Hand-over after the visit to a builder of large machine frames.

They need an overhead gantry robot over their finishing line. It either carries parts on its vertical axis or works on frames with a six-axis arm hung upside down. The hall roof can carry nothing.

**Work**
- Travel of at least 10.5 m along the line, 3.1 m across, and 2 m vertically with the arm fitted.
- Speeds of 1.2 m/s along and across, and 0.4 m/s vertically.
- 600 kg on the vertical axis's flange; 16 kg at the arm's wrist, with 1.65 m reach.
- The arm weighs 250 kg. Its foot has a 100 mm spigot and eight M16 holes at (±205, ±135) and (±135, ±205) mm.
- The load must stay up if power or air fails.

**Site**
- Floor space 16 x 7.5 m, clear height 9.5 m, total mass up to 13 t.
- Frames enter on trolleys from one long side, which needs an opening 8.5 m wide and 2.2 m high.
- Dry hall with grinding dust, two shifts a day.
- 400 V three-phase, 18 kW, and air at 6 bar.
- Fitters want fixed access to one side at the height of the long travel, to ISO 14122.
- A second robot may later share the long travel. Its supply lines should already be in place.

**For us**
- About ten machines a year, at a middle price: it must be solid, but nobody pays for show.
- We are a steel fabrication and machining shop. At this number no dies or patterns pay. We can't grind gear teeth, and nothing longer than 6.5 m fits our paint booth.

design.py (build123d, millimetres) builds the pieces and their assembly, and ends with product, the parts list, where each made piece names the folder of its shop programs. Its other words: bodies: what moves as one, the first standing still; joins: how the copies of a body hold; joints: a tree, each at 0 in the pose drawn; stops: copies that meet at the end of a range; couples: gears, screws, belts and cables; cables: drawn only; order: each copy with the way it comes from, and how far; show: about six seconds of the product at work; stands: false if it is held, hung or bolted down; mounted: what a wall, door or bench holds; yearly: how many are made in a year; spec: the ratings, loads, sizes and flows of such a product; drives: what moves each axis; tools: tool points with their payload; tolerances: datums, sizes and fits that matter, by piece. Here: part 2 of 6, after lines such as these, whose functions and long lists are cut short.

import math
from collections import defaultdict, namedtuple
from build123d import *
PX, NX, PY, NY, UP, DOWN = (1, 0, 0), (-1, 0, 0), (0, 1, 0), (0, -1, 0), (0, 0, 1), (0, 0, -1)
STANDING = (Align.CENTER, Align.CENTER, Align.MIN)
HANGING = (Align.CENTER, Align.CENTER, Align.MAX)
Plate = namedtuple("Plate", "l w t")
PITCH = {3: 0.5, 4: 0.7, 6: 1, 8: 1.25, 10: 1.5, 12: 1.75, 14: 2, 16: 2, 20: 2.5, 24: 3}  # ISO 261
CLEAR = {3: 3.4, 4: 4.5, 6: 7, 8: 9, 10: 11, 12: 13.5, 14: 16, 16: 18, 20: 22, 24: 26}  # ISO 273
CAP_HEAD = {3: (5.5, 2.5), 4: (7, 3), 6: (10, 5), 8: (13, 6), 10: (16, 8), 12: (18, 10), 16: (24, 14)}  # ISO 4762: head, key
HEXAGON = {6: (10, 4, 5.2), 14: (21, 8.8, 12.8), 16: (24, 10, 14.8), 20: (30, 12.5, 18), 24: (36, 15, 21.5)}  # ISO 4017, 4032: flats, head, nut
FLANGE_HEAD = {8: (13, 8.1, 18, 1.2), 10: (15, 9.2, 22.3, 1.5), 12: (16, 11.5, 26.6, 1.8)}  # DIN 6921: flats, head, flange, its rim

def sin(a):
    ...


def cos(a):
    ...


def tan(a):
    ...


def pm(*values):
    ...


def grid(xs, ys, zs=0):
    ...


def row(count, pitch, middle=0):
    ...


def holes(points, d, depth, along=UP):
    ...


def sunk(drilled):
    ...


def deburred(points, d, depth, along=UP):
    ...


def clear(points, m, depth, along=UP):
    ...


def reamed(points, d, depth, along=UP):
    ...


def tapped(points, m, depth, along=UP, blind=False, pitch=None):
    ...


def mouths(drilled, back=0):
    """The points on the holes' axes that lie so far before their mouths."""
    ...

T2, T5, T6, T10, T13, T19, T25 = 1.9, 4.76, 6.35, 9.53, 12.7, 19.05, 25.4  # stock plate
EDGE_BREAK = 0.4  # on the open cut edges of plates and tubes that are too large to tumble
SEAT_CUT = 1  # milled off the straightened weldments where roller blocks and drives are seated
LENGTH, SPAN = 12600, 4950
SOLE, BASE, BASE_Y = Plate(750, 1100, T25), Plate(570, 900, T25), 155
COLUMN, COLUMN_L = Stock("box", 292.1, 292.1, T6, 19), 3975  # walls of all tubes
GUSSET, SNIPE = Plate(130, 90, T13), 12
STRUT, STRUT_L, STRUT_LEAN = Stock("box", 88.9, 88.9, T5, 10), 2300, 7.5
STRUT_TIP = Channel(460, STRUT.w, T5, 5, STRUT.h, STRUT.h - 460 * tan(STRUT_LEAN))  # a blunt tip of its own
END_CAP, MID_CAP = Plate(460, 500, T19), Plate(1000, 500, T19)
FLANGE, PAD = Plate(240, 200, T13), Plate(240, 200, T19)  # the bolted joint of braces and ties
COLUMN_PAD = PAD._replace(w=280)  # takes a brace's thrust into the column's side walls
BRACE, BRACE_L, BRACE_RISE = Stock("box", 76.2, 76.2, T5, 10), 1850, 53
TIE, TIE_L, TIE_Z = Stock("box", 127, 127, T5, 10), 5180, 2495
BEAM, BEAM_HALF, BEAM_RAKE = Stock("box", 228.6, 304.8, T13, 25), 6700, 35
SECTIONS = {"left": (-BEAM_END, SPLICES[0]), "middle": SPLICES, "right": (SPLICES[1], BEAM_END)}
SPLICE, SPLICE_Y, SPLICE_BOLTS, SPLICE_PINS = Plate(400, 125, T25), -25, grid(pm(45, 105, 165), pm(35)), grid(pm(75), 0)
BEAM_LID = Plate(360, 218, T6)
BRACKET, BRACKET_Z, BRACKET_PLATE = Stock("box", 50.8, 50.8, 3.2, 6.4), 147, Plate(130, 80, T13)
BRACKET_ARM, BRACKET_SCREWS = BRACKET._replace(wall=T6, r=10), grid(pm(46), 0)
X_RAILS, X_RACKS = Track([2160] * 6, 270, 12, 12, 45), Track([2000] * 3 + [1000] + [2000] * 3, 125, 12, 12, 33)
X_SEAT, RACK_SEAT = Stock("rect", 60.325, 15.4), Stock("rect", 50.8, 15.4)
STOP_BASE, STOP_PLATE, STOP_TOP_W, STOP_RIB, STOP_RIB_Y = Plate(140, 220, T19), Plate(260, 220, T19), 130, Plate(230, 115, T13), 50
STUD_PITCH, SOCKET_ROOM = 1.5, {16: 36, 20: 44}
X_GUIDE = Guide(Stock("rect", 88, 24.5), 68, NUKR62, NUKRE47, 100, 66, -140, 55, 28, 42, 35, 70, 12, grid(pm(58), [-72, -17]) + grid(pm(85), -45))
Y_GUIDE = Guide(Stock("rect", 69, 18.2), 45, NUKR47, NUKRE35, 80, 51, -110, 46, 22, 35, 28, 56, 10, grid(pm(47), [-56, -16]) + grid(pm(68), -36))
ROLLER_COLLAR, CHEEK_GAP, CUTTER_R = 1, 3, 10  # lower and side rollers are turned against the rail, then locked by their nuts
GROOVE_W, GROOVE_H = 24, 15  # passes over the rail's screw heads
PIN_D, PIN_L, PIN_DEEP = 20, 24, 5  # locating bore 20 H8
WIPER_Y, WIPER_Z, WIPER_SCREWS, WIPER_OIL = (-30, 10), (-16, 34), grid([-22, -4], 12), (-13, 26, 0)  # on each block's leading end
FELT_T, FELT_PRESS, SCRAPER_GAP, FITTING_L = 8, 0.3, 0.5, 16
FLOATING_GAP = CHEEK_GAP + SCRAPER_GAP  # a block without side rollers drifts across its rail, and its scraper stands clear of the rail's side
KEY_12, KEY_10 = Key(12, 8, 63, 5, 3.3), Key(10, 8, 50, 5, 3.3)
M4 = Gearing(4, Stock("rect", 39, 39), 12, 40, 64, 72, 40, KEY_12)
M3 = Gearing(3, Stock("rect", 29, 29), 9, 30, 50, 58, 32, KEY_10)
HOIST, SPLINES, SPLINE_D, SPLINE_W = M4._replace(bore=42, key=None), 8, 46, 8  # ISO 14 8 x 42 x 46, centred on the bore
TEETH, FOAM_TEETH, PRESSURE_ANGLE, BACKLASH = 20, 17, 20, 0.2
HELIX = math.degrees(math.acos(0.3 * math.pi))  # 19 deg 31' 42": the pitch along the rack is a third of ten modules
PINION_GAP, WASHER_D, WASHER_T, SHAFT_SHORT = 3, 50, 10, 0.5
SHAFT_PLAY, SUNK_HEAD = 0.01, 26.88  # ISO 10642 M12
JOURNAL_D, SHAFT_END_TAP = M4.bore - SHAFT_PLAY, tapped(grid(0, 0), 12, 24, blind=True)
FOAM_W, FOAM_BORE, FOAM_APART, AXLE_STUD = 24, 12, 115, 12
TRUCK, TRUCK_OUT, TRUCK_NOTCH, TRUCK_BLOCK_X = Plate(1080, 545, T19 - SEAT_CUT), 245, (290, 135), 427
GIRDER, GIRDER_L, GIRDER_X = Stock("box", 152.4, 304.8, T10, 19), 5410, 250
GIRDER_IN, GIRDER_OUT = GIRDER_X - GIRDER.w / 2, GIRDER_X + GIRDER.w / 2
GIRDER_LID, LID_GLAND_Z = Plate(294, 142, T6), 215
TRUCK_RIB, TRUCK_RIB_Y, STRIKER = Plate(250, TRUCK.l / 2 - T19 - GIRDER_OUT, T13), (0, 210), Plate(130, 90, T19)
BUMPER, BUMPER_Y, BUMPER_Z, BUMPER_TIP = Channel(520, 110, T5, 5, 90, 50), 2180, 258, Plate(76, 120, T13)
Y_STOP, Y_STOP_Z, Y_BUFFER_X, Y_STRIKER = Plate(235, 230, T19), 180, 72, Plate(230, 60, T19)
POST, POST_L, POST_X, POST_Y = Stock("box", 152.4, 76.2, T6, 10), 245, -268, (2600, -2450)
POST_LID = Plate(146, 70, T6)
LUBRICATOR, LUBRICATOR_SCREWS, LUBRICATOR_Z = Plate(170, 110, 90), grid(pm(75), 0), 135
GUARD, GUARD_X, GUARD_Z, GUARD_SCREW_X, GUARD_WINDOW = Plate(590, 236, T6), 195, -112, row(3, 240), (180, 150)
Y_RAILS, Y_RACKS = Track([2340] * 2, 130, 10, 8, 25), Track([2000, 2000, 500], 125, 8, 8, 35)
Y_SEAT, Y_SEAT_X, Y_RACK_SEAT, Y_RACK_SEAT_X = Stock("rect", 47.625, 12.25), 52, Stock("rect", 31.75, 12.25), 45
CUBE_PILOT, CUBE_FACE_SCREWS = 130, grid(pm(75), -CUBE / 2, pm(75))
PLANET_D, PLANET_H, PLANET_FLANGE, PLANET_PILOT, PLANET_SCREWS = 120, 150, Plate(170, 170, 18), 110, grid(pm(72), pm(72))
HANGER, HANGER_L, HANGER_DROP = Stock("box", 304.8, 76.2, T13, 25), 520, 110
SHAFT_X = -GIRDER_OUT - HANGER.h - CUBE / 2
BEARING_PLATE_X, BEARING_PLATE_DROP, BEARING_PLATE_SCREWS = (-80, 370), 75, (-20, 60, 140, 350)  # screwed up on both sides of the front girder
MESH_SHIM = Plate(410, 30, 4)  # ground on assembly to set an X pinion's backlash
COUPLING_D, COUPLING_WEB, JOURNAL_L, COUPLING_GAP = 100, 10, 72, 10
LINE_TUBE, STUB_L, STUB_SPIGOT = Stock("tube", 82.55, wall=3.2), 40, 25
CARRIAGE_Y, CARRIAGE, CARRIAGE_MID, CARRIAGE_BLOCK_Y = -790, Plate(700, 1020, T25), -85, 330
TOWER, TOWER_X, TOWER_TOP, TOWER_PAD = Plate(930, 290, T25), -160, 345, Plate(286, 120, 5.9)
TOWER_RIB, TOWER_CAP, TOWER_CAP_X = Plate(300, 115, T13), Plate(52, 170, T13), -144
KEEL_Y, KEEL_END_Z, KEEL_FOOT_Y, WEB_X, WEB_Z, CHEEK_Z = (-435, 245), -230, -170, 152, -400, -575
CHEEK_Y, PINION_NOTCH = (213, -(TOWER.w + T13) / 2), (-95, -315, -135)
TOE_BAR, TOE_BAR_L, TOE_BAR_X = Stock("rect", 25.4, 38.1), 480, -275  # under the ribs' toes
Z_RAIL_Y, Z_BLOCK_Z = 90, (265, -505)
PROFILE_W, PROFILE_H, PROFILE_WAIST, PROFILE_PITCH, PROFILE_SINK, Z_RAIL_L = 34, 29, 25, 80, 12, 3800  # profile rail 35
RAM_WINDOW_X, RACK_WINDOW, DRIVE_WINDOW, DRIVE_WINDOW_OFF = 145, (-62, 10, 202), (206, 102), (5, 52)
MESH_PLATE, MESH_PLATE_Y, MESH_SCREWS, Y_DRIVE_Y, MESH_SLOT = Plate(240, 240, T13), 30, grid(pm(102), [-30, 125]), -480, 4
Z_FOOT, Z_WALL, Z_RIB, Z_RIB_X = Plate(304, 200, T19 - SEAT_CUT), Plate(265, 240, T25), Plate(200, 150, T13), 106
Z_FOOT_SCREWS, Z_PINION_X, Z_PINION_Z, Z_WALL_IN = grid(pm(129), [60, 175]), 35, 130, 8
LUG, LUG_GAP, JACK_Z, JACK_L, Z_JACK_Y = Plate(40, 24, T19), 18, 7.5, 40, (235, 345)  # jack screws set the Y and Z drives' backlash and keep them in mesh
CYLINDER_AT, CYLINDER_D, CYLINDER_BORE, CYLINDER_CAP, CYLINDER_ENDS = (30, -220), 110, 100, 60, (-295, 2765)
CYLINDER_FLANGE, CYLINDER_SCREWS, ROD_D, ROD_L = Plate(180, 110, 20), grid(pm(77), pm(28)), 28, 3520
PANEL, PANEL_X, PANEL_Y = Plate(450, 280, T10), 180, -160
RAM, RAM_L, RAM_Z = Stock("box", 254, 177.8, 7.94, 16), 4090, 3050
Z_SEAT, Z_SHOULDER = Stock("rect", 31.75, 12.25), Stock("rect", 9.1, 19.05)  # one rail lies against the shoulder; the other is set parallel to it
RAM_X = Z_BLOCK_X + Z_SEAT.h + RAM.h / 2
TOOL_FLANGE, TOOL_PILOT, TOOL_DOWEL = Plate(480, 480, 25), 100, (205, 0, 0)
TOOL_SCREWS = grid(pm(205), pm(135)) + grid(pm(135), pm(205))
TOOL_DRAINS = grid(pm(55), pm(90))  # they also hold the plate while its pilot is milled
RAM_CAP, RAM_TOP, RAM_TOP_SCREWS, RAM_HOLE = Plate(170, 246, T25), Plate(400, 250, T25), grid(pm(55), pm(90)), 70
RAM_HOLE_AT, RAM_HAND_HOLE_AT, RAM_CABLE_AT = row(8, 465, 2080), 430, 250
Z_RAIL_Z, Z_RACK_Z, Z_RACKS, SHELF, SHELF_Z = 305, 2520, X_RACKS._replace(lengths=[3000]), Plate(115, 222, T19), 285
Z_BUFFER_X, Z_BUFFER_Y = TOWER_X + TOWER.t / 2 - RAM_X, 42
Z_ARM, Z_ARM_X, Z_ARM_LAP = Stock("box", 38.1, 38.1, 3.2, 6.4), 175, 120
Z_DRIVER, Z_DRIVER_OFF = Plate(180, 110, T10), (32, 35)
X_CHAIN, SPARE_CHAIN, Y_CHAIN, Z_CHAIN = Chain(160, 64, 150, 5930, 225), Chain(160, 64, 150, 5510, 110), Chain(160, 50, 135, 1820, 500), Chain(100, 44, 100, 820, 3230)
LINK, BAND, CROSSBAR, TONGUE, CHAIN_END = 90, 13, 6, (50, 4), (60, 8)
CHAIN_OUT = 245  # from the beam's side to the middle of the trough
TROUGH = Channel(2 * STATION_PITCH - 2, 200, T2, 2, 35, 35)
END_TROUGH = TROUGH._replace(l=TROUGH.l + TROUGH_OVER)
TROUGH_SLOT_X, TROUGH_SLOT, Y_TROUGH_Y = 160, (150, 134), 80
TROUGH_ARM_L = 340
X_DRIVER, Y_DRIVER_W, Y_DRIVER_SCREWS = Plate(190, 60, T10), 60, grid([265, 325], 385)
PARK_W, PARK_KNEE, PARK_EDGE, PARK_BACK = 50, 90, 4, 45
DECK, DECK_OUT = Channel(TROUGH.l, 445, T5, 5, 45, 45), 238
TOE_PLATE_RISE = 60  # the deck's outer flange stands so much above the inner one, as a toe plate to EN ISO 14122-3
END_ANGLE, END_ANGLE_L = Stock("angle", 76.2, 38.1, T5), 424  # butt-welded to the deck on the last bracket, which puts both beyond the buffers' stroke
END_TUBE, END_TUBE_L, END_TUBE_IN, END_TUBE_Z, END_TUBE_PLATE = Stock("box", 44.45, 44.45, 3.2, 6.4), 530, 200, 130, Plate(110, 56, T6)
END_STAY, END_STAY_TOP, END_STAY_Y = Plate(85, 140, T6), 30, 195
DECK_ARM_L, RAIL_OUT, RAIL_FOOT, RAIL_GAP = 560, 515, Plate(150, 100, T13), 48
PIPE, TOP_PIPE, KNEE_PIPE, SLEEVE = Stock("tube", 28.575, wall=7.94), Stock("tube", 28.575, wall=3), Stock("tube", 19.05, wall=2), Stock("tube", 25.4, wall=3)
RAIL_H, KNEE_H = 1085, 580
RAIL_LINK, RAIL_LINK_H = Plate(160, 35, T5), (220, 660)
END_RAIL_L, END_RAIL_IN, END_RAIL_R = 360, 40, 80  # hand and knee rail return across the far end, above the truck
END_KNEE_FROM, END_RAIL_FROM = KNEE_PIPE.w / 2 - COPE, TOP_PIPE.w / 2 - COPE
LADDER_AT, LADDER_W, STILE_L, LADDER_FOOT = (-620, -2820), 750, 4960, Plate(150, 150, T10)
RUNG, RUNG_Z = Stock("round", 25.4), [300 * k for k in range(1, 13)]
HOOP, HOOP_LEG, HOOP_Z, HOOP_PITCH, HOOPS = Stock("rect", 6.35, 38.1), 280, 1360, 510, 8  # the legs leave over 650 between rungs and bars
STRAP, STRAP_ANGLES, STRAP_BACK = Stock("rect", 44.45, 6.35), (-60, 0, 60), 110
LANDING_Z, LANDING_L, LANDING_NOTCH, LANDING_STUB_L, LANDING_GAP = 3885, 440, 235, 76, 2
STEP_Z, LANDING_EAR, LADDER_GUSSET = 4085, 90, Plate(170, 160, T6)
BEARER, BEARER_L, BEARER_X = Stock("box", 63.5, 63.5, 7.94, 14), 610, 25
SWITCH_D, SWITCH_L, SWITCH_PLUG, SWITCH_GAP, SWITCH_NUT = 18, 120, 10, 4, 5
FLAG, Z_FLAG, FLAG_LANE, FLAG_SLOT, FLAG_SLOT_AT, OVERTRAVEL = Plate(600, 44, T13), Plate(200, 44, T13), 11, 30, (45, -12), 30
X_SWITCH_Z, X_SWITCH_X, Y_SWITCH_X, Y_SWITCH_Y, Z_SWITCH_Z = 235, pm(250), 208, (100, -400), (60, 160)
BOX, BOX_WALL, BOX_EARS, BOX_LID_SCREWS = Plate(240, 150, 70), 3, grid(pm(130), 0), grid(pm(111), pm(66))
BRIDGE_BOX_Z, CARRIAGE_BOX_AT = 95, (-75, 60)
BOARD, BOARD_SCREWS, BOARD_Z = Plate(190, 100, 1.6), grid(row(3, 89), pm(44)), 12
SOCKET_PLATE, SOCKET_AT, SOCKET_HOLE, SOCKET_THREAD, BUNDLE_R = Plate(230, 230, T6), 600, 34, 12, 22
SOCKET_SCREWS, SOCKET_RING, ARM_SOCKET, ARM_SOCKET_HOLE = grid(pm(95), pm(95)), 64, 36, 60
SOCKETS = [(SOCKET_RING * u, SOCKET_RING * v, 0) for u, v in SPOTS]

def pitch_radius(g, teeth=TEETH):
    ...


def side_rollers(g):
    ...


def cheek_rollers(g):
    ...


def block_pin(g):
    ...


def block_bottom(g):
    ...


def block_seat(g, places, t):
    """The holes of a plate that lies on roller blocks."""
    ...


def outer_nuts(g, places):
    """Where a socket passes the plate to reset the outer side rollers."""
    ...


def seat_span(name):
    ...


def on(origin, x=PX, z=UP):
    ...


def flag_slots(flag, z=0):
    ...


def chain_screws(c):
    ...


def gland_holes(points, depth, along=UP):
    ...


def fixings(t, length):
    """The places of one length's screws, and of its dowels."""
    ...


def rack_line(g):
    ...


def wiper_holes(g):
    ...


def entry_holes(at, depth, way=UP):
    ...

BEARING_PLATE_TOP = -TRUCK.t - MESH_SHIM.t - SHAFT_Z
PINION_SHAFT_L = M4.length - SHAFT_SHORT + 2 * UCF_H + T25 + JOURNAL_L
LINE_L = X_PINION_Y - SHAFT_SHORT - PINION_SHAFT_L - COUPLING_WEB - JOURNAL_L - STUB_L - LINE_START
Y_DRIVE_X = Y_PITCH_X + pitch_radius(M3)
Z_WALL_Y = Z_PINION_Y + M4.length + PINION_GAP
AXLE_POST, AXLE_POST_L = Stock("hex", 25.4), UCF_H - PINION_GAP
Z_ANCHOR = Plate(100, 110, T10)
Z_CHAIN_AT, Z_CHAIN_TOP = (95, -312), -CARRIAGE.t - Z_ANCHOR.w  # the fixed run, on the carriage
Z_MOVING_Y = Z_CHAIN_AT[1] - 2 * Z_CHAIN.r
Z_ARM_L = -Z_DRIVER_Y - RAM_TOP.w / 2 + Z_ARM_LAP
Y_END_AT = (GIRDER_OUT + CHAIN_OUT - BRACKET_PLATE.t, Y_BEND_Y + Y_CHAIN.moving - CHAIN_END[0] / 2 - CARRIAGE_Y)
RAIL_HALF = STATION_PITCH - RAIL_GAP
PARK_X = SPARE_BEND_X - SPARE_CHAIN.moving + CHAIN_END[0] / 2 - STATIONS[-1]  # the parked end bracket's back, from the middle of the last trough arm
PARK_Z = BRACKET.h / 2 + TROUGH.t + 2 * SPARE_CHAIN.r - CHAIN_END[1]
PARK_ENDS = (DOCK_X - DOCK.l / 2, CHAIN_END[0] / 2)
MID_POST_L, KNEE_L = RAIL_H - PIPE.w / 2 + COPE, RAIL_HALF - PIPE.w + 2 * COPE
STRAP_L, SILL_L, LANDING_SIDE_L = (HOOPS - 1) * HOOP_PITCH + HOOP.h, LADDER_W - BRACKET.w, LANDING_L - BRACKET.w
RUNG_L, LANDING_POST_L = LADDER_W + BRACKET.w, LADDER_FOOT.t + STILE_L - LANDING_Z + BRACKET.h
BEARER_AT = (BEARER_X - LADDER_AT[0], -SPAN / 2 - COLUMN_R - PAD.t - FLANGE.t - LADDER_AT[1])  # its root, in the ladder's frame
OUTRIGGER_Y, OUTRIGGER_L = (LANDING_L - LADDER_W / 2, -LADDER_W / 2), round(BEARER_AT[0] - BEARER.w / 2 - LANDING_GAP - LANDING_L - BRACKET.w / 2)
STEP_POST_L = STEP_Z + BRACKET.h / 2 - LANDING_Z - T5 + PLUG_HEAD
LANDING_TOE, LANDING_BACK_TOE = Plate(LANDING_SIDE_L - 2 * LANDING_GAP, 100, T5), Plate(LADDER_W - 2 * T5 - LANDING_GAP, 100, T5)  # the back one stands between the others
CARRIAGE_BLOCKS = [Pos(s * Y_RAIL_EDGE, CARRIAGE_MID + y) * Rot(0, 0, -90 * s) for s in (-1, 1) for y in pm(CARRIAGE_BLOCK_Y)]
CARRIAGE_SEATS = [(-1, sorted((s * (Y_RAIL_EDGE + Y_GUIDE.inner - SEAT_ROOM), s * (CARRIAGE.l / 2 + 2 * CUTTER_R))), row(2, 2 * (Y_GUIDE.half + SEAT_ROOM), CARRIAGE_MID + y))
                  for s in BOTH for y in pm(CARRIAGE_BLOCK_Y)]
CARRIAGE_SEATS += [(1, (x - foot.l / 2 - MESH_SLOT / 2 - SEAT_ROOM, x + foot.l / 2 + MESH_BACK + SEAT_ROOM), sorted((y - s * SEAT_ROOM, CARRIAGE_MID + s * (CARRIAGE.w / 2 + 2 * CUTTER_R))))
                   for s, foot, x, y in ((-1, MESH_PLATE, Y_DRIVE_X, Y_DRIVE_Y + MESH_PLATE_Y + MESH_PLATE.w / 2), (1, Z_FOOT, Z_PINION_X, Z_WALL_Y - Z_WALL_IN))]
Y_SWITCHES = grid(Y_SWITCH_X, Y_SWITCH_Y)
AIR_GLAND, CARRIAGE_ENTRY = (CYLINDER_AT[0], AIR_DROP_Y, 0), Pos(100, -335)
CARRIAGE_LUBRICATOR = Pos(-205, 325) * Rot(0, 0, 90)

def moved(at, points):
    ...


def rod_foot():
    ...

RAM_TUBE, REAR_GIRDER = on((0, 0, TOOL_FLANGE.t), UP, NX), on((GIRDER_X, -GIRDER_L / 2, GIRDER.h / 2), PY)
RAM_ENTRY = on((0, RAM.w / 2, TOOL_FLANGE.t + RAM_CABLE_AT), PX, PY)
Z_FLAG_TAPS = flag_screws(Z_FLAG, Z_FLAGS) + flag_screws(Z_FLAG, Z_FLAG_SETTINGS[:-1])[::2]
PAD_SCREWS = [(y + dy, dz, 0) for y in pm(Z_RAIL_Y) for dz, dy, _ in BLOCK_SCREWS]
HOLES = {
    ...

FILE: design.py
    "carriage_plate": block_seat(Y_GUIDE, CARRIAGE_BLOCKS, CARRIAGE.t) + tapped(moved(Pos(Y_DRIVE_X, Y_DRIVE_Y), MESH_SCREWS), 10, CARRIAGE.t)
    + tapped(moved(Pos(Z_PINION_X, Z_WALL_Y - Z_WALL_IN), Z_FOOT_SCREWS), 12, CARRIAGE.t) + tapped(moved(Pos(CYLINDER_AT), CYLINDER_SCREWS), 10, CARRIAGE.t)
    + tapped(Y_DRIVER_SCREWS, 10, CARRIAGE.t) + entry_holes(CARRIAGE_ENTRY, CARRIAGE.t) + tapped(moved(CARRIAGE_LUBRICATOR, LUBRICATOR_SCREWS), 6, CARRIAGE.t)
    + tapped(Y_SWITCHES, SWITCH_D, CARRIAGE.t, pitch=1) + gland_holes([AIR_GLAND], CARRIAGE.t),
    "tower_plate": clear([p for z in Z_BLOCK_Z for p in moved(Pos(0, z), PAD_SCREWS)], 10, TOWER.t),
    "tower_pad": clear(PAD_SCREWS, 10, TOWER_PAD.t),
    "jack_lug": tapped(grid(0, JACK_Z), 8, LUG.t),
    "mesh_plate": tapped(PLANET_SCREWS + grid(pitch_radius(M3, FOAM_TEETH) - pitch_radius(M3), FOAM_APART), 10, MESH_PLATE.t),
    "z_drive_wall": clear([(z, x, 0) for x, _, z in CUBE_FACE_SCREWS], 12, Z_WALL.t)
    + tapped(grid(FOAM_APART, pitch_radius(M4, FOAM_TEETH) - pitch_radius(M4)), 10, Z_WALL.t),
    "switch_panel": tapped(grid(-PANEL_Y, [z - PANEL.w / 2 for z in Z_SWITCH_Z]), SWITCH_D, PANEL.t, pitch=1) + tapped(moved(Pos(CARRIAGE_BOX_AT), BOX_EARS), 6, PANEL.t),
    "z_chain_anchor": tapped(grid(chain_screws(Z_CHAIN), (TONGUE[0] - Z_ANCHOR.w) / 2), 6, Z_ANCHOR.t),
    "x_chain_driver": clear(grid([SPAN / 2 + BEAM.w / 2 + CHAIN_OUT - GIRDER_L / 2 - GIRDER_LID.t - X_DRIVER.l / 2 + y for y in chain_screws(X_CHAIN)], 0), 6, X_DRIVER.t),
    "y_chain_driver": clear(Y_DRIVER_SCREWS, 10, T10) + clear(grid([Y_END_AT[0] + x for x in chain_screws(Y_CHAIN)], Y_END_AT[1]), 6, T10),
    "z_chain_driver": clear(grid(chain_screws(Z_CHAIN), 0), 6, T10),
    "ram_tube": deburred(grid(RAM_HOLE_AT, 0, RAM.h / 2), RAM_HOLE, RAM.wall, DOWN) + deburred(grid(RAM_HAND_HOLE_AT, -RAM.w / 2), RAM_HOLE, RAM.wall, PY)
    + entry_holes(RAM_TUBE.inverse() * RAM_ENTRY, RAM.wall, NY) + tapped(moved(RAM_TUBE.inverse(), Z_FLAG_TAPS), 8, RAM.wall),
    "tool_flange": clear(moved(Pos(0, 0, TOOL_FLANGE.t), TOOL_DRAINS), 6, T25, DOWN) + sunk(tapped(moved(Pos(0, 0, TOOL_FLANGE.t), TOOL_SCREWS), 16, TOOL_FLANGE.t, DOWN))
    + reamed([TOOL_DOWEL], 12, TOOL_FLANGE.t) + tapped([rod_foot()], 20, TOOL_FLANGE.t, pitch=1.5),
    "ram_cap": tapped(RAM_TOP_SCREWS, 12, RAM_CAP.t) + holes(grid(0, 0), RAM_HOLE, RAM_CAP.t),
    "ram_top_plate": clear(RAM_TOP_SCREWS, 12, RAM_TOP.t) + entry_holes(Location(), RAM_TOP.t) + tapped(grid(Z_BUFFER_X, pm(Z_BUFFER_Y)), 12, RAM_TOP.t),
    "buffer_shelf": tapped(grid(Z_BUFFER_X + RAM.h / 2 + SHELF.l / 2, pm(Z_BUFFER_Y)), 12, SHELF.t),
    "socket_plate": clear(SOCKET_SCREWS, 6, SOCKET_PLATE.t) + tapped(SOCKETS, 25, SOCKET_PLATE.t, pitch=1.5) + tapped(grid(0, 0), ARM_SOCKET, SOCKET_PLATE.t, pitch=1.5),
    "distribution_board": holes(BOARD_SCREWS, 3.2, BOARD.t),
}


# ---------------------------------------------------------------- sketches and features that pieces share
def section(s, z=0):
    with BuildSketch(Plane.YZ) as sketch:
        with Locations((0, z)):
            if s.kind == "box":
                RectangleRounded(s.w, s.h, s.r)
                RectangleRounded(s.w - 2 * s.wall, s.h - 2 * s.wall, s.r - s.wall, mode=Mode.SUBTRACT)
            elif s.kind == "tube":
                Circle(s.w / 2)
                Circle(s.w / 2 - s.wall, mode=Mode.SUBTRACT)
            elif s.kind == "round":
                Circle(s.w / 2)
            elif s.kind == "angle":
                Rectangle(s.w, s.wall, align=Align.MIN)
                Rectangle(s.wall, s.h, align=Align.MIN)
            elif s.kind == "hex":
                RegularPolygon(s.w / 2, 6, major_radius=False)
            else:
                Rectangle(s.w, s.h)
    return sketch.sketch


def blank(plate, x=0, y=0, r=5):
    with BuildSketch() as sketch:
        with Locations((x, y)):
            RectangleRounded(plate.l, plate.w, r)
    return sketch.sketch


def outline(*corners, plane=Plane.XY, r=0):
    """A polygon through the corners, in their order."""
    with BuildSketch(plane) as sketch:
        Polygon(*corners, align=None)
        if r:
            fillet(sketch.vertices(), r)
    return sketch.sketch


def turned(*steps):
    """The half section of a round piece, from (radius, z) corners."""
    return outline(*steps, plane=Plane.XZ)


def rib(plate):
    """A gusset with its legs along x and y, blunt toes, and a snipe that clears the weld in the corner."""
    return outline((SNIPE, 0), (plate.l, 0), (plate.l, SNIPE), (SNIPE, plate.w), (0, plate.w), (0, SNIPE))


def cuboid(xs, ys, zs, mode=Mode.ADD):
    with Locations((sum(xs) / 2, sum(ys) / 2, sum(zs) / 2)):
        Box(*(abs(b - a) for a, b in (xs, ys, zs)), mode=mode)


def rod(d, start, length, way=UP, mode=Mode.ADD):
    """Cylinders from one point or several."""
    with Locations(*[Plane(p, z_dir=way) for p in (start if isinstance(start, list) else [start])]):
        Cylinder(d / 2, length, align=STANDING, mode=mode)


def bore(d, start, length, way=UP):
    rod(d, start, length, way, Mode.SUBTRACT)


def drill(drilled):
    """Cuts holes as drill, tap and reamer leave them."""
    alike = defaultdict(list)
    for h in drilled:
        alike[h._replace(at=None)].append(h.at)
    for h, points in alike.items():
        if h.tap:
            bore(h.tap, points, h.tap_depth, h.along)
            with Locations(*[Plane(Vector(p) + Vector(h.along) * h.depth, z_dir=h.along) for p in points]):
                Cone(h.d / 2, 0, 0.3 * h.d, align=STANDING, mode=Mode.SUBTRACT)
        bore(h.ream or h.d, points, h.depth, h.along)
        if h.sink:
            with Locations(*[Plane(p, z_dir=h.along) for p in points]):
                Cone(h.sink / 2, h.d - h.sink / 2, h.sink - h.d, align=STANDING, mode=Mode.SUBTRACT)


def bevel(piece, x, angle, keep, broken=False):
    """A saw cut through the axis at x, leaning toward +x with z."""
    cut = Plane((x, 0, 0), z_dir=(cos(angle), 0, -sin(angle)))
    split(bisect_by=cut.offset(broken * (EDGE_BREAK if keep == Keep.TOP else -EDGE_BREAK)), keep=keep)
    if broken:
        extrude(piece.faces().filter_by(cut), EDGE_BREAK, taper=45)


def break_edges(faces):
    """Chamfers the outlines and windows of flat faces."""
    chamfer([e for face in faces for wire in face.wires() if wire.edges().filter_by(GeomType.LINE) for e in wire.edges()], EDGE_BREAK)


def flat(sketch, t, name=None, broken=False):
    """A flat piece: its outline, then its holes."""
    with BuildPart() as piece:
        extrude(sketch, t, dir=UP)
        if broken:
            break_edges(piece.faces().filter_by(Axis.Z))
        drill(HOLES.get(name, []))
    return piece.part


def sawn(stock, length, name=None, start=0, end=0, broken=False):
    """A length of stock along x: its saw cuts, then its holes."""
    spare, over = (max(stock.w, stock.h) if angle else 0 for angle in (start, end))
    with BuildPart() as piece:
        extrude(Pos(-spare, 0, 0) * section(stock), spare + length + over)
        if start:
            bevel(piece, 0, start, Keep.TOP, broken)
        if end:
            bevel(piece, length, end, Keep.BOTTOM, broken)
        if broken:
            break_edges(piece.faces().filter_by(Axis.X))
        drill(HOLES.get(name, []))
    return piece.part


def folded(c, name=None, rise=0):
    """A channel along x with its web on z = 0 and its flanges up; the one at +y stands higher by the rise."""
    with BuildPart() as piece:
        with BuildSketch(Plane.YZ):
            with Locations((0, c.h0)):
                RectangleRounded(c.w, 2 * c.h0, c.r + c.t)
                RectangleRounded(c.w - 2 * c.t, 2 * (c.h0 - c.t), c.r, mode=Mode.SUBTRACT)
        extrude(amount=c.l)
        rim = Plane((0, 0, c.h0), z_dir=(c.h0 - c.h1, 0, c.l))
        split(bisect_by=rim, keep=Keep.BOTTOM)
        if rise:
            extrude(piece.faces().filter_by(rim).sort_by(Axis.Y)[-1], rise, dir=UP)
        break_edges(piece.faces().filter_by(Axis.X) + piece.faces().filter_by(rim).sort_by(Axis.Z)[-2:])
        drill(HOLES.get(name, []))
    return piece.part


def keyway(key, d, places):
    """Keyways in a shaft of diameter d; each place lies on the axis, with x along it and z toward the keyway."""
    for at in places:
        extrude(at * Pos(0, 0, d / 2 - key.shaft) * key_outline(key), key.h, mode=Mode.SUBTRACT)


def key_outline(key):
    with BuildSketch() as sketch:
        SlotOverall(key.l, key.w)
    return sketch.sketch


def tooth_outline(g, teeth, backlash):
    """The transverse section of an involute helical gear, with a tooth on +x."""
    r = pitch_radius(g, teeth)
    pressure = math.atan(tan(PRESSURE_ANGLE) / cos(HELIX))
    base, tip, root = r * math.cos(pressure), r + g.module, r - 1.25 * g.module

    def involute(a):
        return math.tan(a) - a

    def half(radius):
        return math.degrees(math.pi / 2 / teeth - backlash / 2 / r + involute(pressure) - involute(math.acos(min(1, base / radius))))

    def polar(radius, a):
        return (radius * cos(a), radius * sin(a))

    radii, step = [base + (tip - base) * (k / 4) ** 1.5 for k in range(5)], 360 / teeth
    with BuildSketch() as sketch:
        with BuildLine():
            for a in (k * step for k in range(teeth)):
                Spline(*[polar(radius, a - half(radius)) for radius in radii])
                ThreePointArc(polar(tip, a - half(tip)), polar(tip, a), polar(tip, a + half(tip)))
                Spline(*[polar(radius, a + half(radius)) for radius in reversed(radii)])
                rounding = [(base, half(base)), (root + 0.12 * g.module, half(base) + 0.05 * step), (root, 0.43 * step)]  # as the hob's tip leaves it
                down, up = [polar(radius, a + b) for radius, b in rounding], [polar(radius, a + step - b) for radius, b in reversed(rounding)]
                ThreePointArc(*down)
                ThreePointArc(down[-1], polar(root, a + step / 2), up[0])
                ThreePointArc(*up)
        make_face()
    return sketch.face()


def left_helix(g, teeth, width, backlash):
    twist = math.degrees(width * tan(HELIX) / pitch_radius(g, teeth))
    return Solid.extrude_linear_with_rotation(tooth_outline(g, teeth, backlash), (0, 0, 0), (0, 0, width), -twist)


def rack_pitch(g):
    return math.pi * g.module / cos(HELIX)


def make_rack(g, t, length):
    """A right-hand helical rack along x, teeth up, pitch line on z = 0; lengths butt without a break in the pitch."""
    p, lean, top, root = rack_pitch(g), tan(PRESSURE_ANGLE) / cos(HELIX), g.module, -1.25 * g.module
    count = round(length / p)
    flanks = [(k * p + x, z) for k in range(-2, count + 2) for x, z in
              ((p / 4 + root * lean, root), (p / 4 + top * lean, top), (3 * p / 4 - top * lean, top), (3 * p / 4 - root * lean, root))]
    with BuildPart() as piece:
        extrude(outline((flanks[0][0], top - g.rack.h), *flanks, (flanks[-1][0], top - g.rack.h), plane=Plane.XZ), g.rack.w / 2 / cos(HELIX), dir=(sin(HELIX), cos(HELIX), 0), both=True)
        bevel(piece, 0, 0, Keep.TOP)
        bevel(piece, length, 0, Keep.BOTTOM)
        screws, pins = (grid(xs, *rack_line(g)) for xs in fixings(t, length))
        bore(CAP_HEAD[t.m][0] + 2, screws, t.m + 1, NY)
        bore(t.m + 2, screws, g.rack.w, NY)
        bore(t.pin, pins, g.rack.w, NY)
    return piece.part


def splines(play=0.0):
    with BuildSketch() as sketch:
        with PolarLocations(SPLINE_D / 4, SPLINES):
            Rectangle(SPLINE_D / 2, SPLINE_W - play)
        if play:
            Circle(SPLINE_D / 2 - 0.2, mode=Mode.INTERSECT)
    return sketch.sketch


def pinion(g):
    with BuildPart() as piece:
        add(left_helix(g, TEETH, g.width, BACKLASH))
        revolve(turned((0, g.width), (g.hub / 2, g.width), (g.hub / 2, g.length - 1), (g.hub / 2 - 1, g.length), (0, g.length)))
        r = g.bore / 2
        revolve(turned((0, 0), (r, 0), (r, g.length - 1), (r + 1, g.length), (0, g.length)), mode=Mode.SUBTRACT)
        if g.key:
            cuboid((0, r + g.key.hub), pm(g.key.w / 2), (0, g.length), Mode.SUBTRACT)
        else:
            extrude(splines(), g.length, mode=Mode.SUBTRACT)
    return piece.part


def roller_block_holes(g):
    """The tapped holes of the mounting face, the side rollers' seats, and the seats in the cheek."""
    above = tapped(moved(Pos(0, 0, g.high), g.screws), g.m, 2 * g.m + SEAT_CUT, DOWN, blind=True)
    side = reamed([(x + g.small.throw, y, g.high) for x, y, _ in side_rollers(g)], g.small.seat, g.high - ROLLER_COLLAR, DOWN)
    cheek = [h for (x, y, z), r in zip(cheek_rollers(g), (g.load, g.small)) for h in reamed([(x + r.throw, y + g.wall, z)], r.seat, g.wall, NY)]
    return above, side, cheek


def roller_block(g):
    with BuildPart() as piece:
        with BuildSketch(Plane.XY.offset(ROLLER_COLLAR)):
            with Locations((0, g.inner)):
                Rectangle(2 * g.half, g.outer - g.inner, align=(Align.CENTER, Align.MIN))
                RectangleRounded(2 * g.notch, 2 * (CHEEK_GAP - g.inner), CUTTER_R, mode=Mode.SUBTRACT)  # room for the load roller
        extrude(amount=g.high - ROLLER_COLLAR)
        cuboid(pm(g.cheek), (CHEEK_GAP, g.outer), (block_bottom(g), ROLLER_COLLAR))
        cuboid(pm(g.half), [y - g.screw_in for y in pm(GROOVE_W / 2)], (0, GROOVE_H), Mode.SUBTRACT)
        cuboid(pm(g.cheek), (CHEEK_GAP + g.wall, g.outer), (block_bottom(g), g.high), Mode.SUBTRACT)  # room for the nuts
        above, side, cheek = roller_block_holes(g)
        bore(SOCKET_ROOM[g.small.stud], mouths(side), g.high - ROLLER_COLLAR - g.wall, DOWN)
        bore(PIN_D, (*block_pin(g)[:2], g.high), PIN_DEEP, DOWN)
        drill(above + side + cheek + wiper_holes(g))
    return piece.part


# ---------------------------------------------------------------- columns, braces and runways
def make_sole_plate():
    return flat(blank(SOLE), SOLE.t, "sole_plate", broken=True)


def make_base_plate():
    return flat(blank(BASE), BASE.t, "base_plate", broken=True)

def make_column():
    return sawn(COLUMN, COLUMN_L, "column", broken=True)


def make_feed_column():
    return sawn(COLUMN, COLUMN_L, "feed_column", broken=True)


def make_gusset():
    return flat(rib(GUSSET), GUSSET.t)


def make_raking_strut():
    return sawn(STRUT, STRUT_L, start=STRUT_LEAN)


def make_strut_tip():
    return folded(STRUT_TIP)


def make_end_cap():
    return flat(blank(END_CAP), END_CAP.t, "end_cap", broken=True)


def make_mid_cap():
    return flat(blank(MID_CAP), MID_CAP.t, "mid_cap", broken=True)


def make_end_saddle():
    return flat(blank(END_CAP), END_CAP.t, "end_saddle", broken=True)


def make_mid_saddle():
    return flat(blank(MID_CAP), MID_CAP.t, "mid_saddle", broken=True)


def make_bolt_pad():
    return flat(blank(PAD), PAD.t, "bolt_pad")


def make_column_pad():
    return flat(blank(COLUMN_PAD), COLUMN_PAD.t, "column_pad")


def make_flange_plate():
    return flat(blank(FLANGE), FLANGE.t, "flange_plate")


def make_knee_brace():
    return sawn(BRACE, BRACE_L, start=BRACE_RISE, end=BRACE_RISE - 90)


def make_end_tie():
    return sawn(TIE, TIE_L, broken=True)


def make_tie_lid():
    return flat(blank(Plate(TIE.w - TIE.wall, TIE.h - TIE.wall, T6), r=8), T6, "tie_lid")


def extent(span):
    return span[1] - span[0]


def make_runway_left_beam():
    return sawn(BEAM, extent(SECTIONS["left"]), "runway_left_beam", start=-BEAM_RAKE, broken=True)


def make_runway_middle_beam():
    return sawn(BEAM, extent(SECTIONS["middle"]), "runway_middle_beam", broken=True)


def make_runway_right_beam():
    return sawn(BEAM, extent(SECTIONS["right"]), "runway_right_beam", end=BEAM_RAKE, broken=True)


def make_beam_lid():
    return flat(blank(BEAM_LID, r=20), BEAM_LID.t, "beam_lid", broken=True)


def make_splice_plate():
    return flat(blank(SPLICE), SPLICE.t, "splice_plate")


def make_rail_seat(name):
    return sawn(X_SEAT, extent(seat_span(name)), f"{name}_rail_seat")


def make_rack_seat(name):
    return sawn(RACK_SEAT, extent(seat_span(name)), f"{name}_rack_seat")


def make_x_rail():
    return sawn(X_GUIDE.rail, X_RAILS.lengths[0], "x_rail")


def make_switch_flag(flag):
    with BuildPart() as piece:
        with BuildSketch():
            add(blank(flag, y=-FLAG_LANE, r=3))
            with Locations(*flag_slots(flag)):  # the slots set the switching point
                SlotCenterToCenter(FLAG_SLOT, CLEAR[8], mode=Mode.SUBTRACT)
        extrude(amount=flag.t)
        break_edges(piece.faces().filter_by(Axis.Z))
    return piece.part


def make_stop_base():
    return flat(blank(STOP_BASE, STOP_BASE.l / 2), STOP_BASE.t, "stop_base")


def make_stop_plate():
    return flat(outline((0, -STOP_PLATE.w / 2), (STOP_PLATE.l, -STOP_TOP_W / 2), (STOP_PLATE.l, STOP_TOP_W / 2), (0, STOP_PLATE.w / 2)), STOP_PLATE.t, "stop_plate")


def make_stop_rib():
    return flat(rib(STOP_RIB), STOP_RIB.t)


def make_socket_plate():
    return flat(blank(SOCKET_PLATE), SOCKET_PLATE.t, "socket_plate")


# ---------------------------------------------------------------- troughs, walkway and ladder
def make_bracket_plate():
    return flat(blank(BRACKET_PLATE), BRACKET_PLATE.t, "bracket_plate")


def make_trough_arm():
    return sawn(BRACKET_ARM, TROUGH_ARM_L, "trough_arm", broken=True)


def make_walkway_arm():
    return sawn(BRACKET_ARM, DECK_ARM_L, "walkway_arm")


def make_chain_trough():
    with BuildPart() as piece:
        add(folded(TROUGH, "chain_trough"))
        with BuildSketch():  # cable entries
            with Locations(*grid([TROUGH.l / 2 + x for x in pm(TROUGH_SLOT_X)], 0)):
                RectangleRounded(*TROUGH_SLOT, 8)
        extrude(amount=TROUGH.t, mode=Mode.SUBTRACT)
        chamfer(piece.edges(Select.LAST).filter_by(Plane.XY), EDGE_BREAK)
    return piece.part


def make_end_trough():
    return folded(END_TROUGH, "end_trough")


def make_parking_stand():
    """Drawn in x and z from the end of its trough arm; it follows the parked chain's loop."""
    half, low, tip = PARK_W / 2, -BRACKET.h / 2, PARK_X + PARK_ENDS[0] + PARK_BACK
    inner, under = PARK_KNEE - PARK_W / 2, PARK_Z - PARK_W
    return flat(outline((-half, low), (half, low), (half, PARK_Z - PARK_KNEE), (half - PARK_KNEE, PARK_Z), (tip, PARK_Z), (tip, under),
                        (-half - inner, under), (-half, under - inner), r=5), T10, broken=True)


def make_parking_shelf():
    (near, far), side, back = PARK_ENDS, SPARE_CHAIN.w / 2 + PARK_EDGE, BRACKET_PLATE.t + TROUGH_ARM_L - CHAIN_OUT
    return flat(outline((near, -side), (far, -side), (far, back), (near + PARK_BACK, back), (near, side), r=3), T10, "parking_shelf")


def make_walkway_deck():
    return folded(DECK, "walkway_deck", TOE_PLATE_RISE)


def make_end_cross_angle():
    return sawn(END_ANGLE, END_ANGLE_L)


def make_end_cross_tube():
    return sawn(END_TUBE, END_TUBE_L)


def make_end_stay():
    return flat(outline((0, 0), (END_STAY.l, 0), (END_STAY.l, END_ANGLE.h), (END_STAY_TOP, END_STAY.w), (0, END_STAY.w), r=3), END_STAY.t)


def make_end_tube_plate():
    return flat(blank(END_TUBE_PLATE), END_TUBE_PLATE.t)


def make_end_rail():
    """A hairpin in the xz plane; its legs are coped to knee rail and handrail, which cross the z axis along y."""
    with BuildPart() as piece:
        with BuildLine(Plane.XZ) as path:
            FilletPolyline((END_KNEE_FROM, KNEE_H), (END_RAIL_L, KNEE_H), (END_RAIL_L, RAIL_H), (END_RAIL_FROM, RAIL_H), radius=END_RAIL_R)
        sweep(Pos(END_KNEE_FROM, 0, KNEE_H) * section(KNEE_PIPE), path.line)
        drill(HOLES["end_rail"])
    return piece.part


def make_crush_sleeve():
    return sawn(SLEEVE, BRACKET.h)


def make_handrail_foot():
    return flat(blank(RAIL_FOOT), RAIL_FOOT.t, "handrail_foot")


def make_handrail():
    return sawn(TOP_PIPE, 2 * RAIL_HALF, start=-45, end=45)


def make_handrail_end_post():
    return sawn(PIPE, RAIL_H, "handrail_end_post", end=-45)


def make_handrail_link():
    return flat(blank(RAIL_LINK), RAIL_LINK.t, "handrail_link")


def make_handrail_post():
    return sawn(PIPE, MID_POST_L, "handrail_post")


def make_knee_rail():
    return sawn(KNEE_PIPE, KNEE_L, "knee_rail")


def make_ladder_foot():
    return flat(blank(LADDER_FOOT), LADDER_FOOT.t, "ladder_foot")


def make_ladder_stile():
    return sawn(BRACKET, STILE_L, "ladder_stile")


def make_ladder_rung():
    return sawn(RUNG, RUNG_L)


def make_cage_hoop():
    with BuildPart() as piece:
        with BuildSketch():
            SlotCenterToCenter(2 * HOOP_LEG, LADDER_W + HOOP.w)
            SlotCenterToCenter(2 * HOOP_LEG, LADDER_W - HOOP.w, mode=Mode.SUBTRACT)
            split(bisect_by=Plane.YZ, keep=Keep.BOTTOM)
        extrude(amount=HOOP.h / 2, both=True)
    return piece.part


def make_cage_bar():
    return sawn(STRAP, STRAP_L, broken=True)


def make_landing_cross_tube():
    return sawn(BRACKET, SILL_L, "landing_cross_tube")


def make_landing_side_tube():
    return sawn(BRACKET, LANDING_SIDE_L, "landing_side_tube")


def make_landing_post():
    return sawn(BRACKET, LANDING_POST_L, "landing_post", broken=True)


def make_landing_stub():
    return sawn(BRACKET, LANDING_STUB_L)


def make_landing_outrigger():
    return sawn(BRACKET, OUTRIGGER_L)


def make_landing_knee_rail():
    return sawn(KNEE_PIPE, LANDING_SIDE_L, "landing_knee_rail")


def make_step_post():
    return sawn(BRACKET, STEP_POST_L)


def make_ladder_gusset():
    return flat(rib(LADDER_GUSSET), LADDER_GUSSET.t)


def make_landing_plate():
    """The floor, notched for the outer post, with an ear over each outrigger that laps the bearer."""
    edge, half, (inner, outer) = BRACKET.w / 2 + LANDING_GAP, LADDER_W / 2, OUTRIGGER_Y
    (before, behind), back, tip = row(2, 2 * edge, LANDING_L), LANDING_L + BRACKET.w / 4, BEARER_AT[0] + BEARER.w / 2
    (low, high), ear, column = row(2, 2 * edge, inner), outer - edge + LANDING_EAR, half - LANDING_NOTCH
    return flat(outline((edge, -half), (before, -half), (before, outer + edge), (behind, outer + edge), (behind, outer - edge), (tip, outer - edge), (tip, ear), (back, ear),
                        (back, low), (tip, low), (tip, high), (behind, high), (behind, column), (before, column), (before, half), (edge, half), r=3), T5, "landing_plate", broken=True)


def make_landing_bearer():
    return sawn(BEARER, BEARER_L, "landing_bearer")


def make_landing_toe_plate():
    return flat(blank(LANDING_TOE), LANDING_TOE.t)


def make_landing_back_toe_plate():
    return flat(blank(LANDING_BACK_TOE), LANDING_BACK_TOE.t)


# ---------------------------------------------------------------- bridge and X drive
def truck_plate(side, name):
    with BuildPart() as piece:
        with BuildSketch():
            add(blank(TRUCK, y=side * (TRUCK_OUT - TRUCK.w / 2)))
            with Locations((RAM_X, side * (TRUCK_OUT - TRUCK.w))):  # the Z chain comes into this notch
                RectangleRounded(TRUCK_NOTCH[0], 2 * TRUCK_NOTCH[1], 20, mode=Mode.SUBTRACT)
        extrude(amount=TRUCK.t)
        break_edges(piece.faces().filter_by(Axis.Z))
        drill(HOLES[name])
    return piece.part


def make_guide_truck_plate():
    return truck_plate(1, "guide_truck_plate")


def make_floating_truck_plate():
    return truck_plate(-1, "floating_truck_plate")


def make_front_girder():
    return sawn(GIRDER, GIRDER_L, "front_girder", broken=True)


def make_rear_girder():
    return sawn(GIRDER, GIRDER_L, "rear_girder", broken=True)


def make_girder_lid():
    return flat(blank(GIRDER_LID, r=14), GIRDER_LID.t, "girder_lid")


def make_cross_member():
    return sawn(GIRDER, 2 * GIRDER_IN, "cross_member", broken=True)


def make_truck_rib():
    return flat(rib(TRUCK_RIB), TRUCK_RIB.t)


def make_striker():
    return flat(blank(STRIKER), STRIKER.t)


def make_bumper_arm():
    return folded(BUMPER)


def make_bumper_tip():
    return flat(blank(BUMPER_TIP), BUMPER_TIP.t, "bumper_tip")


def make_y_stop_plate():
    return flat(blank(Y_STOP, r=20), Y_STOP.t, "y_stop_plate")


def make_lubricator_post():
    return sawn(POST, POST_L, "lubricator_post")


def make_post_lid():
    return flat(blank(POST_LID, r=8), POST_LID.t, "post_lid")


def make_gearbox_hanger():
    return sawn(HANGER, HANGER_L, "gearbox_hanger", broken=True)


def make_x_chain_driver():
    return flat(blank(X_DRIVER), X_DRIVER.t, "x_chain_driver")


def make_truck_guard():
    with BuildSketch() as sketch:
        add(blank(GUARD, r=10))
        RectangleRounded(*GUARD_WINDOW, 10, mode=Mode.SUBTRACT)
    return flat(sketch.sketch, GUARD.t, "truck_guard", broken=True)


def make_y_seat():
    return sawn(Y_SEAT, sum(Y_RAILS.lengths), "y_seat")


def make_y_rack_seat():
    return sawn(Y_RACK_SEAT, sum(Y_RACKS.lengths), "y_rack_seat")


def make_y_rail():
    return sawn(Y_GUIDE.rail, Y_RAILS.lengths[0], "y_rail")


def make_x_roller_block():
    return roller_block(X_GUIDE)


def make_y_roller_block():
    return roller_block(Y_GUIDE)


def wiper_outline(gap, side_gap):
    """An angle round the rail's outer top edge."""
    (inner, outer), (low, top) = WIPER_Y, WIPER_Z
    return outline((inner, gap), (side_gap, gap), (side_gap, low), (outer, low), (outer, top), (inner, top))


def make_wiper_felt():
    with BuildPart() as piece:
        extrude(wiper_outline(-FELT_PRESS, -FELT_PRESS), FELT_T)
        bore(CLEAR[6], WIPER_SCREWS, FELT_T)
    return piece.part


def make_scraper():
    return flat(wiper_outline(SCRAPER_GAP, SCRAPER_GAP), T5, "scraper")


def make_floating_scraper():
    return flat(wiper_outline(SCRAPER_GAP, FLOATING_GAP), T5, "floating_scraper")


def bearing_plate_outline(spare=0):
    (front, back), low, top = BEARING_PLATE_X, -BEARING_PLATE_DROP, BEARING_PLATE_TOP + spare
    return outline((front, low), (back, low), (back, top), (-TRUCK.l / 2 - SHAFT_X, top), (front, -low))


def make_bearing_plate():
    return flat(bearing_plate_outline(), T25, "bearing_plate", broken=True)


def make_mesh_shim():
    return flat(blank(MESH_SHIM, BEARING_PLATE_X[1] - MESH_SHIM.l / 2), MESH_SHIM.t, "mesh_shim", broken=True)


def make_axle_post():
    return sawn(AXLE_POST, AXLE_POST_L, "axle_post")


def make_large_pinion():
    return pinion(M4)


def make_hoist_pinion():
    return pinion(HOIST)


def make_small_pinion():
    return pinion(M3)


def make_end_washer():
    with BuildPart() as piece:
        r = WASHER_D / 2
        revolve(turned((0, 0), (r, 0), (r, WASHER_T - 1), (r - 1, WASHER_T), (0, WASHER_T)))
        with Locations((0, 0, WASHER_T)):
            CounterSinkHole(CLEAR[12] / 2, SUNK_HEAD / 2, counter_sink_angle=90)
    return piece.part


def shaft_key():
    return on((0, 0, M4.length / 2 - SHAFT_SHORT), UP, PX)


def make_pinion_shaft():
    with BuildPart() as piece:
        Cylinder(JOURNAL_D / 2, PINION_SHAFT_L, align=STANDING)
        chamfer(piece.edges().filter_by(GeomType.CIRCLE), 1)
        keyway(KEY_12, M4.bore, [shaft_key()])
        drill(SHAFT_END_TAP)
    return piece.part


def stub_key():
    return Plane((0, 0, STUB_L + JOURNAL_L / 2), x_dir=UP, z_dir=PX).location


def stub_profile():
    spigot, rim, r, end = LINE_TUBE.w / 2 - LINE_TUBE.wall - 0.15, LINE_TUBE.w / 2 - 0.275, JOURNAL_D / 2, STUB_L + JOURNAL_L
    return [(spigot - 1, -STUB_SPIGOT), (spigot, 1 - STUB_SPIGOT), (spigot, 0), (rim, 0), (rim, 12), (r + 6, STUB_L), (r, STUB_L), (r, end - 1), (r - 1, end)]


def make_shaft_stub():
    with BuildPart() as piece:
        revolve(turned((0, -STUB_SPIGOT), *stub_profile(), (0, STUB_L + JOURNAL_L)))
        keyway(KEY_12, M4.bore, [stub_key()])
    return piece.part


def make_line_shaft_tube():
    return sawn(LINE_TUBE, LINE_L, "line_shaft_tube")


# ---------------------------------------------------------------- carriage and ram
def make_carriage_plate(seats=CARRIAGE_SEATS):
    (cx, cy), gap, half = CYLINDER_AT, CYLINDER_D / 2 + 4, TOWER.w / 2
    with BuildPart() as piece:
        with BuildSketch():
            add(blank(CARRIAGE, y=CARRIAGE_MID, r=10))
            add(outline((TOWER_X, -half), (cx - gap, -half), (cx - gap, cy - gap), (cx + gap, cy - gap), (cx + gap, -half), (RAM_WINDOW_X, -half), (RAM_WINDOW_X, half),
                        (RACK_WINDOW[1], half), RACK_WINDOW[1:], RACK_WINDOW[::2], (RACK_WINDOW[0], half), (TOWER_X, half)), mode=Mode.SUBTRACT)
            with Locations((Z_CHAIN_AT[0], Z_MOVING_Y)):
                RectangleRounded(Z_CHAIN.w + 24, Z_CHAIN.h + 24, 10, mode=Mode.SUBTRACT)
            with Locations(Pos(Y_DRIVE_X, Y_DRIVE_Y) * Pos(DRIVE_WINDOW_OFF)):
                SlotOverall(*DRIVE_WINDOW, rotation=90, mode=Mode.SUBTRACT)
            with Locations(*outer_nuts(Y_GUIDE, CARRIAGE_BLOCKS[:2])):
                Circle(SOCKET_ROOM[Y_GUIDE.small.stud] / 2, mode=Mode.SUBTRACT)
        extrude(amount=CARRIAGE.t)
        break_edges(piece.faces().filter_by(Axis.Z))
        plate = piece.part
        for side, xs, ys in seats:  # each sinks the face with its broken edges, and has its own rim broken
            seat = Pos(0, 0, CARRIAGE.t * (side > 0)) * blank(Plate(extent(xs), extent(ys), 0), sum(xs) / 2, sum(ys) / 2, CUTTER_R)
            add(extrude(seat, 2 * SEAT_CUT, both=True, mode=Mode.PRIVATE) - Pos(0, 0, -side * SEAT_CUT) * plate, mode=Mode.SUBTRACT)
            extrude(Pos(0, 0, -side * EDGE_BREAK) * seat, 2 * EDGE_BREAK, dir=(0, 0, side), taper=-45, mode=Mode.SUBTRACT)
        drill(HOLES["carriage_plate"])
    return piece.part


def make_tower_plate():
    """Drawn in the carriage's y and z; its shoulders lie under the carriage plate."""
    (near, far), (_, notch, floor), half, under, low = KEEL_Y, PINION_NOTCH, TOWER.w / 2, -CARRIAGE.t, TOWER_TOP - TOWER.l
    return flat(outline((-half, TOWER_TOP), (-half, under), (notch, under), (notch, floor), (near, floor), (near, KEEL_END_Z), (KEEL_FOOT_Y, low), (far, low),
                        (far, under), (half, under), (half, TOWER_TOP)), TOWER.t, "tower_plate", broken=True)


def make_tower_pad():
    return flat(blank(TOWER_PAD), TOWER_PAD.t, "tower_pad")


def make_tower_web():
    near, far = KEEL_Y
    return flat(outline((near, -CARRIAGE.t), (near, KEEL_END_Z), (KEEL_FOOT_Y, WEB_Z), (far, WEB_Z), (far, -CARRIAGE.t)), T13, broken=True)


def make_tower_end_wall():
    """Drawn in the carriage's x and z, as is the cheek."""
    (notch, _, floor), face = PINION_NOTCH, TOWER_X + TOWER.t
    return flat(outline((face, KEEL_END_Z), (WEB_X, KEEL_END_Z), (WEB_X, -CARRIAGE.t), (notch, -CARRIAGE.t), (notch, floor), (face, floor)), T13)


def make_toe_bar():
    return sawn(TOE_BAR, TOE_BAR_L)


def make_jack_lug():
    return flat(blank(LUG, y=LUG.w / 2, r=2), LUG.t, "jack_lug")


def make_tower_cap():
    return flat(blank(TOWER_CAP), TOWER_CAP.t)


def make_y_striker():
    return flat(blank(Y_STRIKER), Y_STRIKER.t)


def make_tower_rib():
    return flat(rib(TOWER_RIB), TOWER_RIB.t)


def make_tower_cheek():
    face = TOWER_X + TOWER.t
    return flat(outline((face, CHEEK_Z), (WEB_X, WEB_Z), (WEB_X, -CARRIAGE.t), (face, -CARRIAGE.t)), T13, broken=True)


def make_mesh_plate():
    with BuildPart() as piece:
        with BuildSketch():
            add(blank(MESH_PLATE, y=MESH_PLATE_Y))
            Circle(PLANET_PILOT / 2, mode=Mode.SUBTRACT)
            with Locations(*MESH_SCREWS):  # the slots set the backlash
                SlotCenterToCenter(MESH_SLOT, CLEAR[10], mode=Mode.SUBTRACT)
        extrude(amount=MESH_PLATE.t)
        drill(HOLES["mesh_plate"])
    return piece.part


def make_z_drive_foot():
    with BuildPart() as piece:
        with BuildSketch():
            add(blank(Z_FOOT, y=Z_FOOT.w / 2))
            with Locations(*Z_FOOT_SCREWS):  # the slots set the backlash
                SlotCenterToCenter(MESH_SLOT, CLEAR[12], mode=Mode.SUBTRACT)
        extrude(amount=Z_FOOT.t)
        break_edges(piece.faces().filter_by(Axis.Z))
    return piece.part


def make_z_drive_wall():
    with BuildPart() as piece:
        with BuildSketch():
            add(blank(Z_WALL, Z_FOOT.t - Z_PINION_Z + Z_WALL.l / 2))
            Circle(CUBE_PILOT / 2, mode=Mode.SUBTRACT)
        extrude(amount=Z_WALL.t)
        drill(HOLES["z_drive_wall"])
    return piece.part


def make_z_drive_rib():
    return flat(rib(Z_RIB), Z_RIB.t)


def make_switch_panel():
    return flat(blank(PANEL), PANEL.t, "switch_panel", broken=True)


def make_z_chain_anchor():
    return flat(blank(Z_ANCHOR), Z_ANCHOR.t, "z_chain_anchor")


def make_y_chain_driver():
    (x0, y0, _), (x1, _, _) = Y_DRIVER_SCREWS
    (x2, y2), edge = Y_END_AT, Y_DRIVER_W / 2
    return flat(outline((x0 - edge, y0 - edge), (x1 + edge, y0 - edge), (x2 + 2 * edge, y2 - edge), (x2 + 2 * edge, y2 + edge), (x1 + 3 * edge, y2 + edge),
                        (x1 + 2 * edge, y0 + edge), (x0 - edge, y0 + edge), r=5), T10, "y_chain_driver", broken=True)


def make_ram_tube():
    return sawn(RAM, RAM_L, "ram_tube", broken=True)


def make_tool_flange():
    with BuildPart() as piece:
        with BuildSketch():
            add(blank(TOOL_FLANGE, r=20))
            Circle(TOOL_PILOT / 2, mode=Mode.SUBTRACT)
        extrude(amount=TOOL_FLANGE.t)
        break_edges(piece.faces().filter_by(Axis.Z))
        drill(HOLES["tool_flange"])
    return piece.part


def make_ram_cap():
    return flat(blank(RAM_CAP, r=12), RAM_CAP.t, "ram_cap")


def make_ram_top_plate():
    return flat(blank(RAM_TOP), RAM_TOP.t, "ram_top_plate", broken=True)


def make_buffer_shelf():
    return flat(blank(SHELF), SHELF.t, "buffer_shelf")


def make_z_rail_seat():
    return sawn(Z_SEAT, Z_RAIL_L, "z_rail_seat")


def make_z_rail_shoulder():
    return sawn(Z_SHOULDER, Z_RAIL_L)


def make_z_rack_seat():
    return sawn(RACK_SEAT, sum(Z_RACKS.lengths), "z_rack_seat")


def make_z_chain_arm():
    return sawn(Z_ARM, Z_ARM_L, broken=True)


def make_z_chain_driver():
    return flat(blank(Z_DRIVER, *Z_DRIVER_OFF), Z_DRIVER.t, "z_chain_driver")


# ---------------------------------------------------------------- standard parts
def hexagon(flats, z=0):
    with BuildSketch(Plane.XY.offset(z)) as sketch:
        RegularPolygon(flats / 2, 6, major_radius=False)
    return sketch.sketch


def make_cap_screw(m, length):
    r, key = CAP_HEAD[m][0] / 2, CAP_HEAD[m][1]
    with BuildPart() as piece:
        revolve(turned((0, -length), (m / 2, -length), (m / 2, 0), (r, 0), (r, 0.9 * m), (r - 0.1 * m, m), (0, m)))
        extrude(hexagon(key, m), -0.55 * m, mode=Mode.SUBTRACT)
    return piece.part


def make_countersunk_screw(m, length):
    with BuildPart() as piece:
        revolve(turned((0, -length), (m / 2, -length), (m / 2, (m - SUNK_HEAD) / 2), (SUNK_HEAD / 2, 0), (0, 0)))
        extrude(hexagon(8), -5, mode=Mode.SUBTRACT)
    return piece.part


def make_hex_bolt(m, length):
    with BuildPart() as piece:
        extrude(hexagon(HEXAGON[m][0]), HEXAGON[m][1])
        Cylinder(m / 2, length, align=HANGING)
    return piece.part


def make_nut(m, flats=None, high=None):
    with BuildPart() as piece:
        extrude(hexagon(flats or HEXAGON[m][0]), high or HEXAGON[m][2])
        Hole(m / 2)
    return piece.part


def make_lock_nut_m6():
    with BuildPart() as piece:
        extrude(hexagon(HEXAGON[6][0]), HEXAGON[6][2])
        Cylinder(4.5, 7, align=STANDING)
        Hole(6 / 2)
    return piece.part


def make_flange_bolt(m, length):
    flats, head, flange, rim = FLANGE_HEAD[m]
    with BuildPart() as piece:
        revolve(turned((0, -length), (m / 2, -length), (m / 2, 0), (flange / 2, 0), (flange / 2, rim), (flats / 2 - 0.5, 0.4 * head), (0, 0.4 * head)))
        extrude(hexagon(flats), head)
    return piece.part


def make_set_screw(m, length):
    with BuildPart() as piece:
        Cylinder(m / 2, length, align=HANGING)
        chamfer(piece.edges().group_by(Axis.Z)[0], PITCH[m])
        extrude(hexagon(m / 2), -0.6 * m, mode=Mode.SUBTRACT)
    return piece.part


def make_washer(hole, d, t):
    with BuildPart() as piece:
        Cylinder(d / 2, t, align=STANDING)
        Hole(hole / 2)
    return piece.part


def make_anchor_stud(m, length):  # drawn above the floor only, as the foundation is left out
    with BuildPart() as piece:
        Cylinder(m / 2, length, align=HANGING)
    return piece.part


def make_dowel(d, length):
    with BuildPart() as piece:
        Cylinder(d / 2, length, align=STANDING)
        chamfer(piece.edges().filter_by(GeomType.CIRCLE), d / 10)
    return piece.part

def make_key(key):
    with BuildPart() as piece:
        extrude(key_outline(key), key.h)
    return piece.part


# ---------------------------------------------------------------- bought units
def make_roller_stud(r):
    with BuildPart() as piece:
        Cylinder(r.stud / 2, r.stud_l, align=HANGING)
        Cylinder(0.36 * r.d, r.width + 2 * ROLLER_COLLAR - 0.5, align=STANDING)
        if r.throw:
            rod(r.seat - 0.02, (r.throw, 0, 0), r.seat_l, DOWN)
        extrude(hexagon(r.stud / 2, r.width + 2 * ROLLER_COLLAR), -7, mode=Mode.SUBTRACT)
    return piece.part


def make_roller_ring(r):
    with BuildPart() as piece:
        rod(r.d, (0, 0, ROLLER_COLLAR), r.width)
        chamfer(piece.edges().filter_by(GeomType.CIRCLE), 1)
        bore(0.72 * r.d + 0.06, (0, 0, 0), 2 * r.width)
    return piece.part
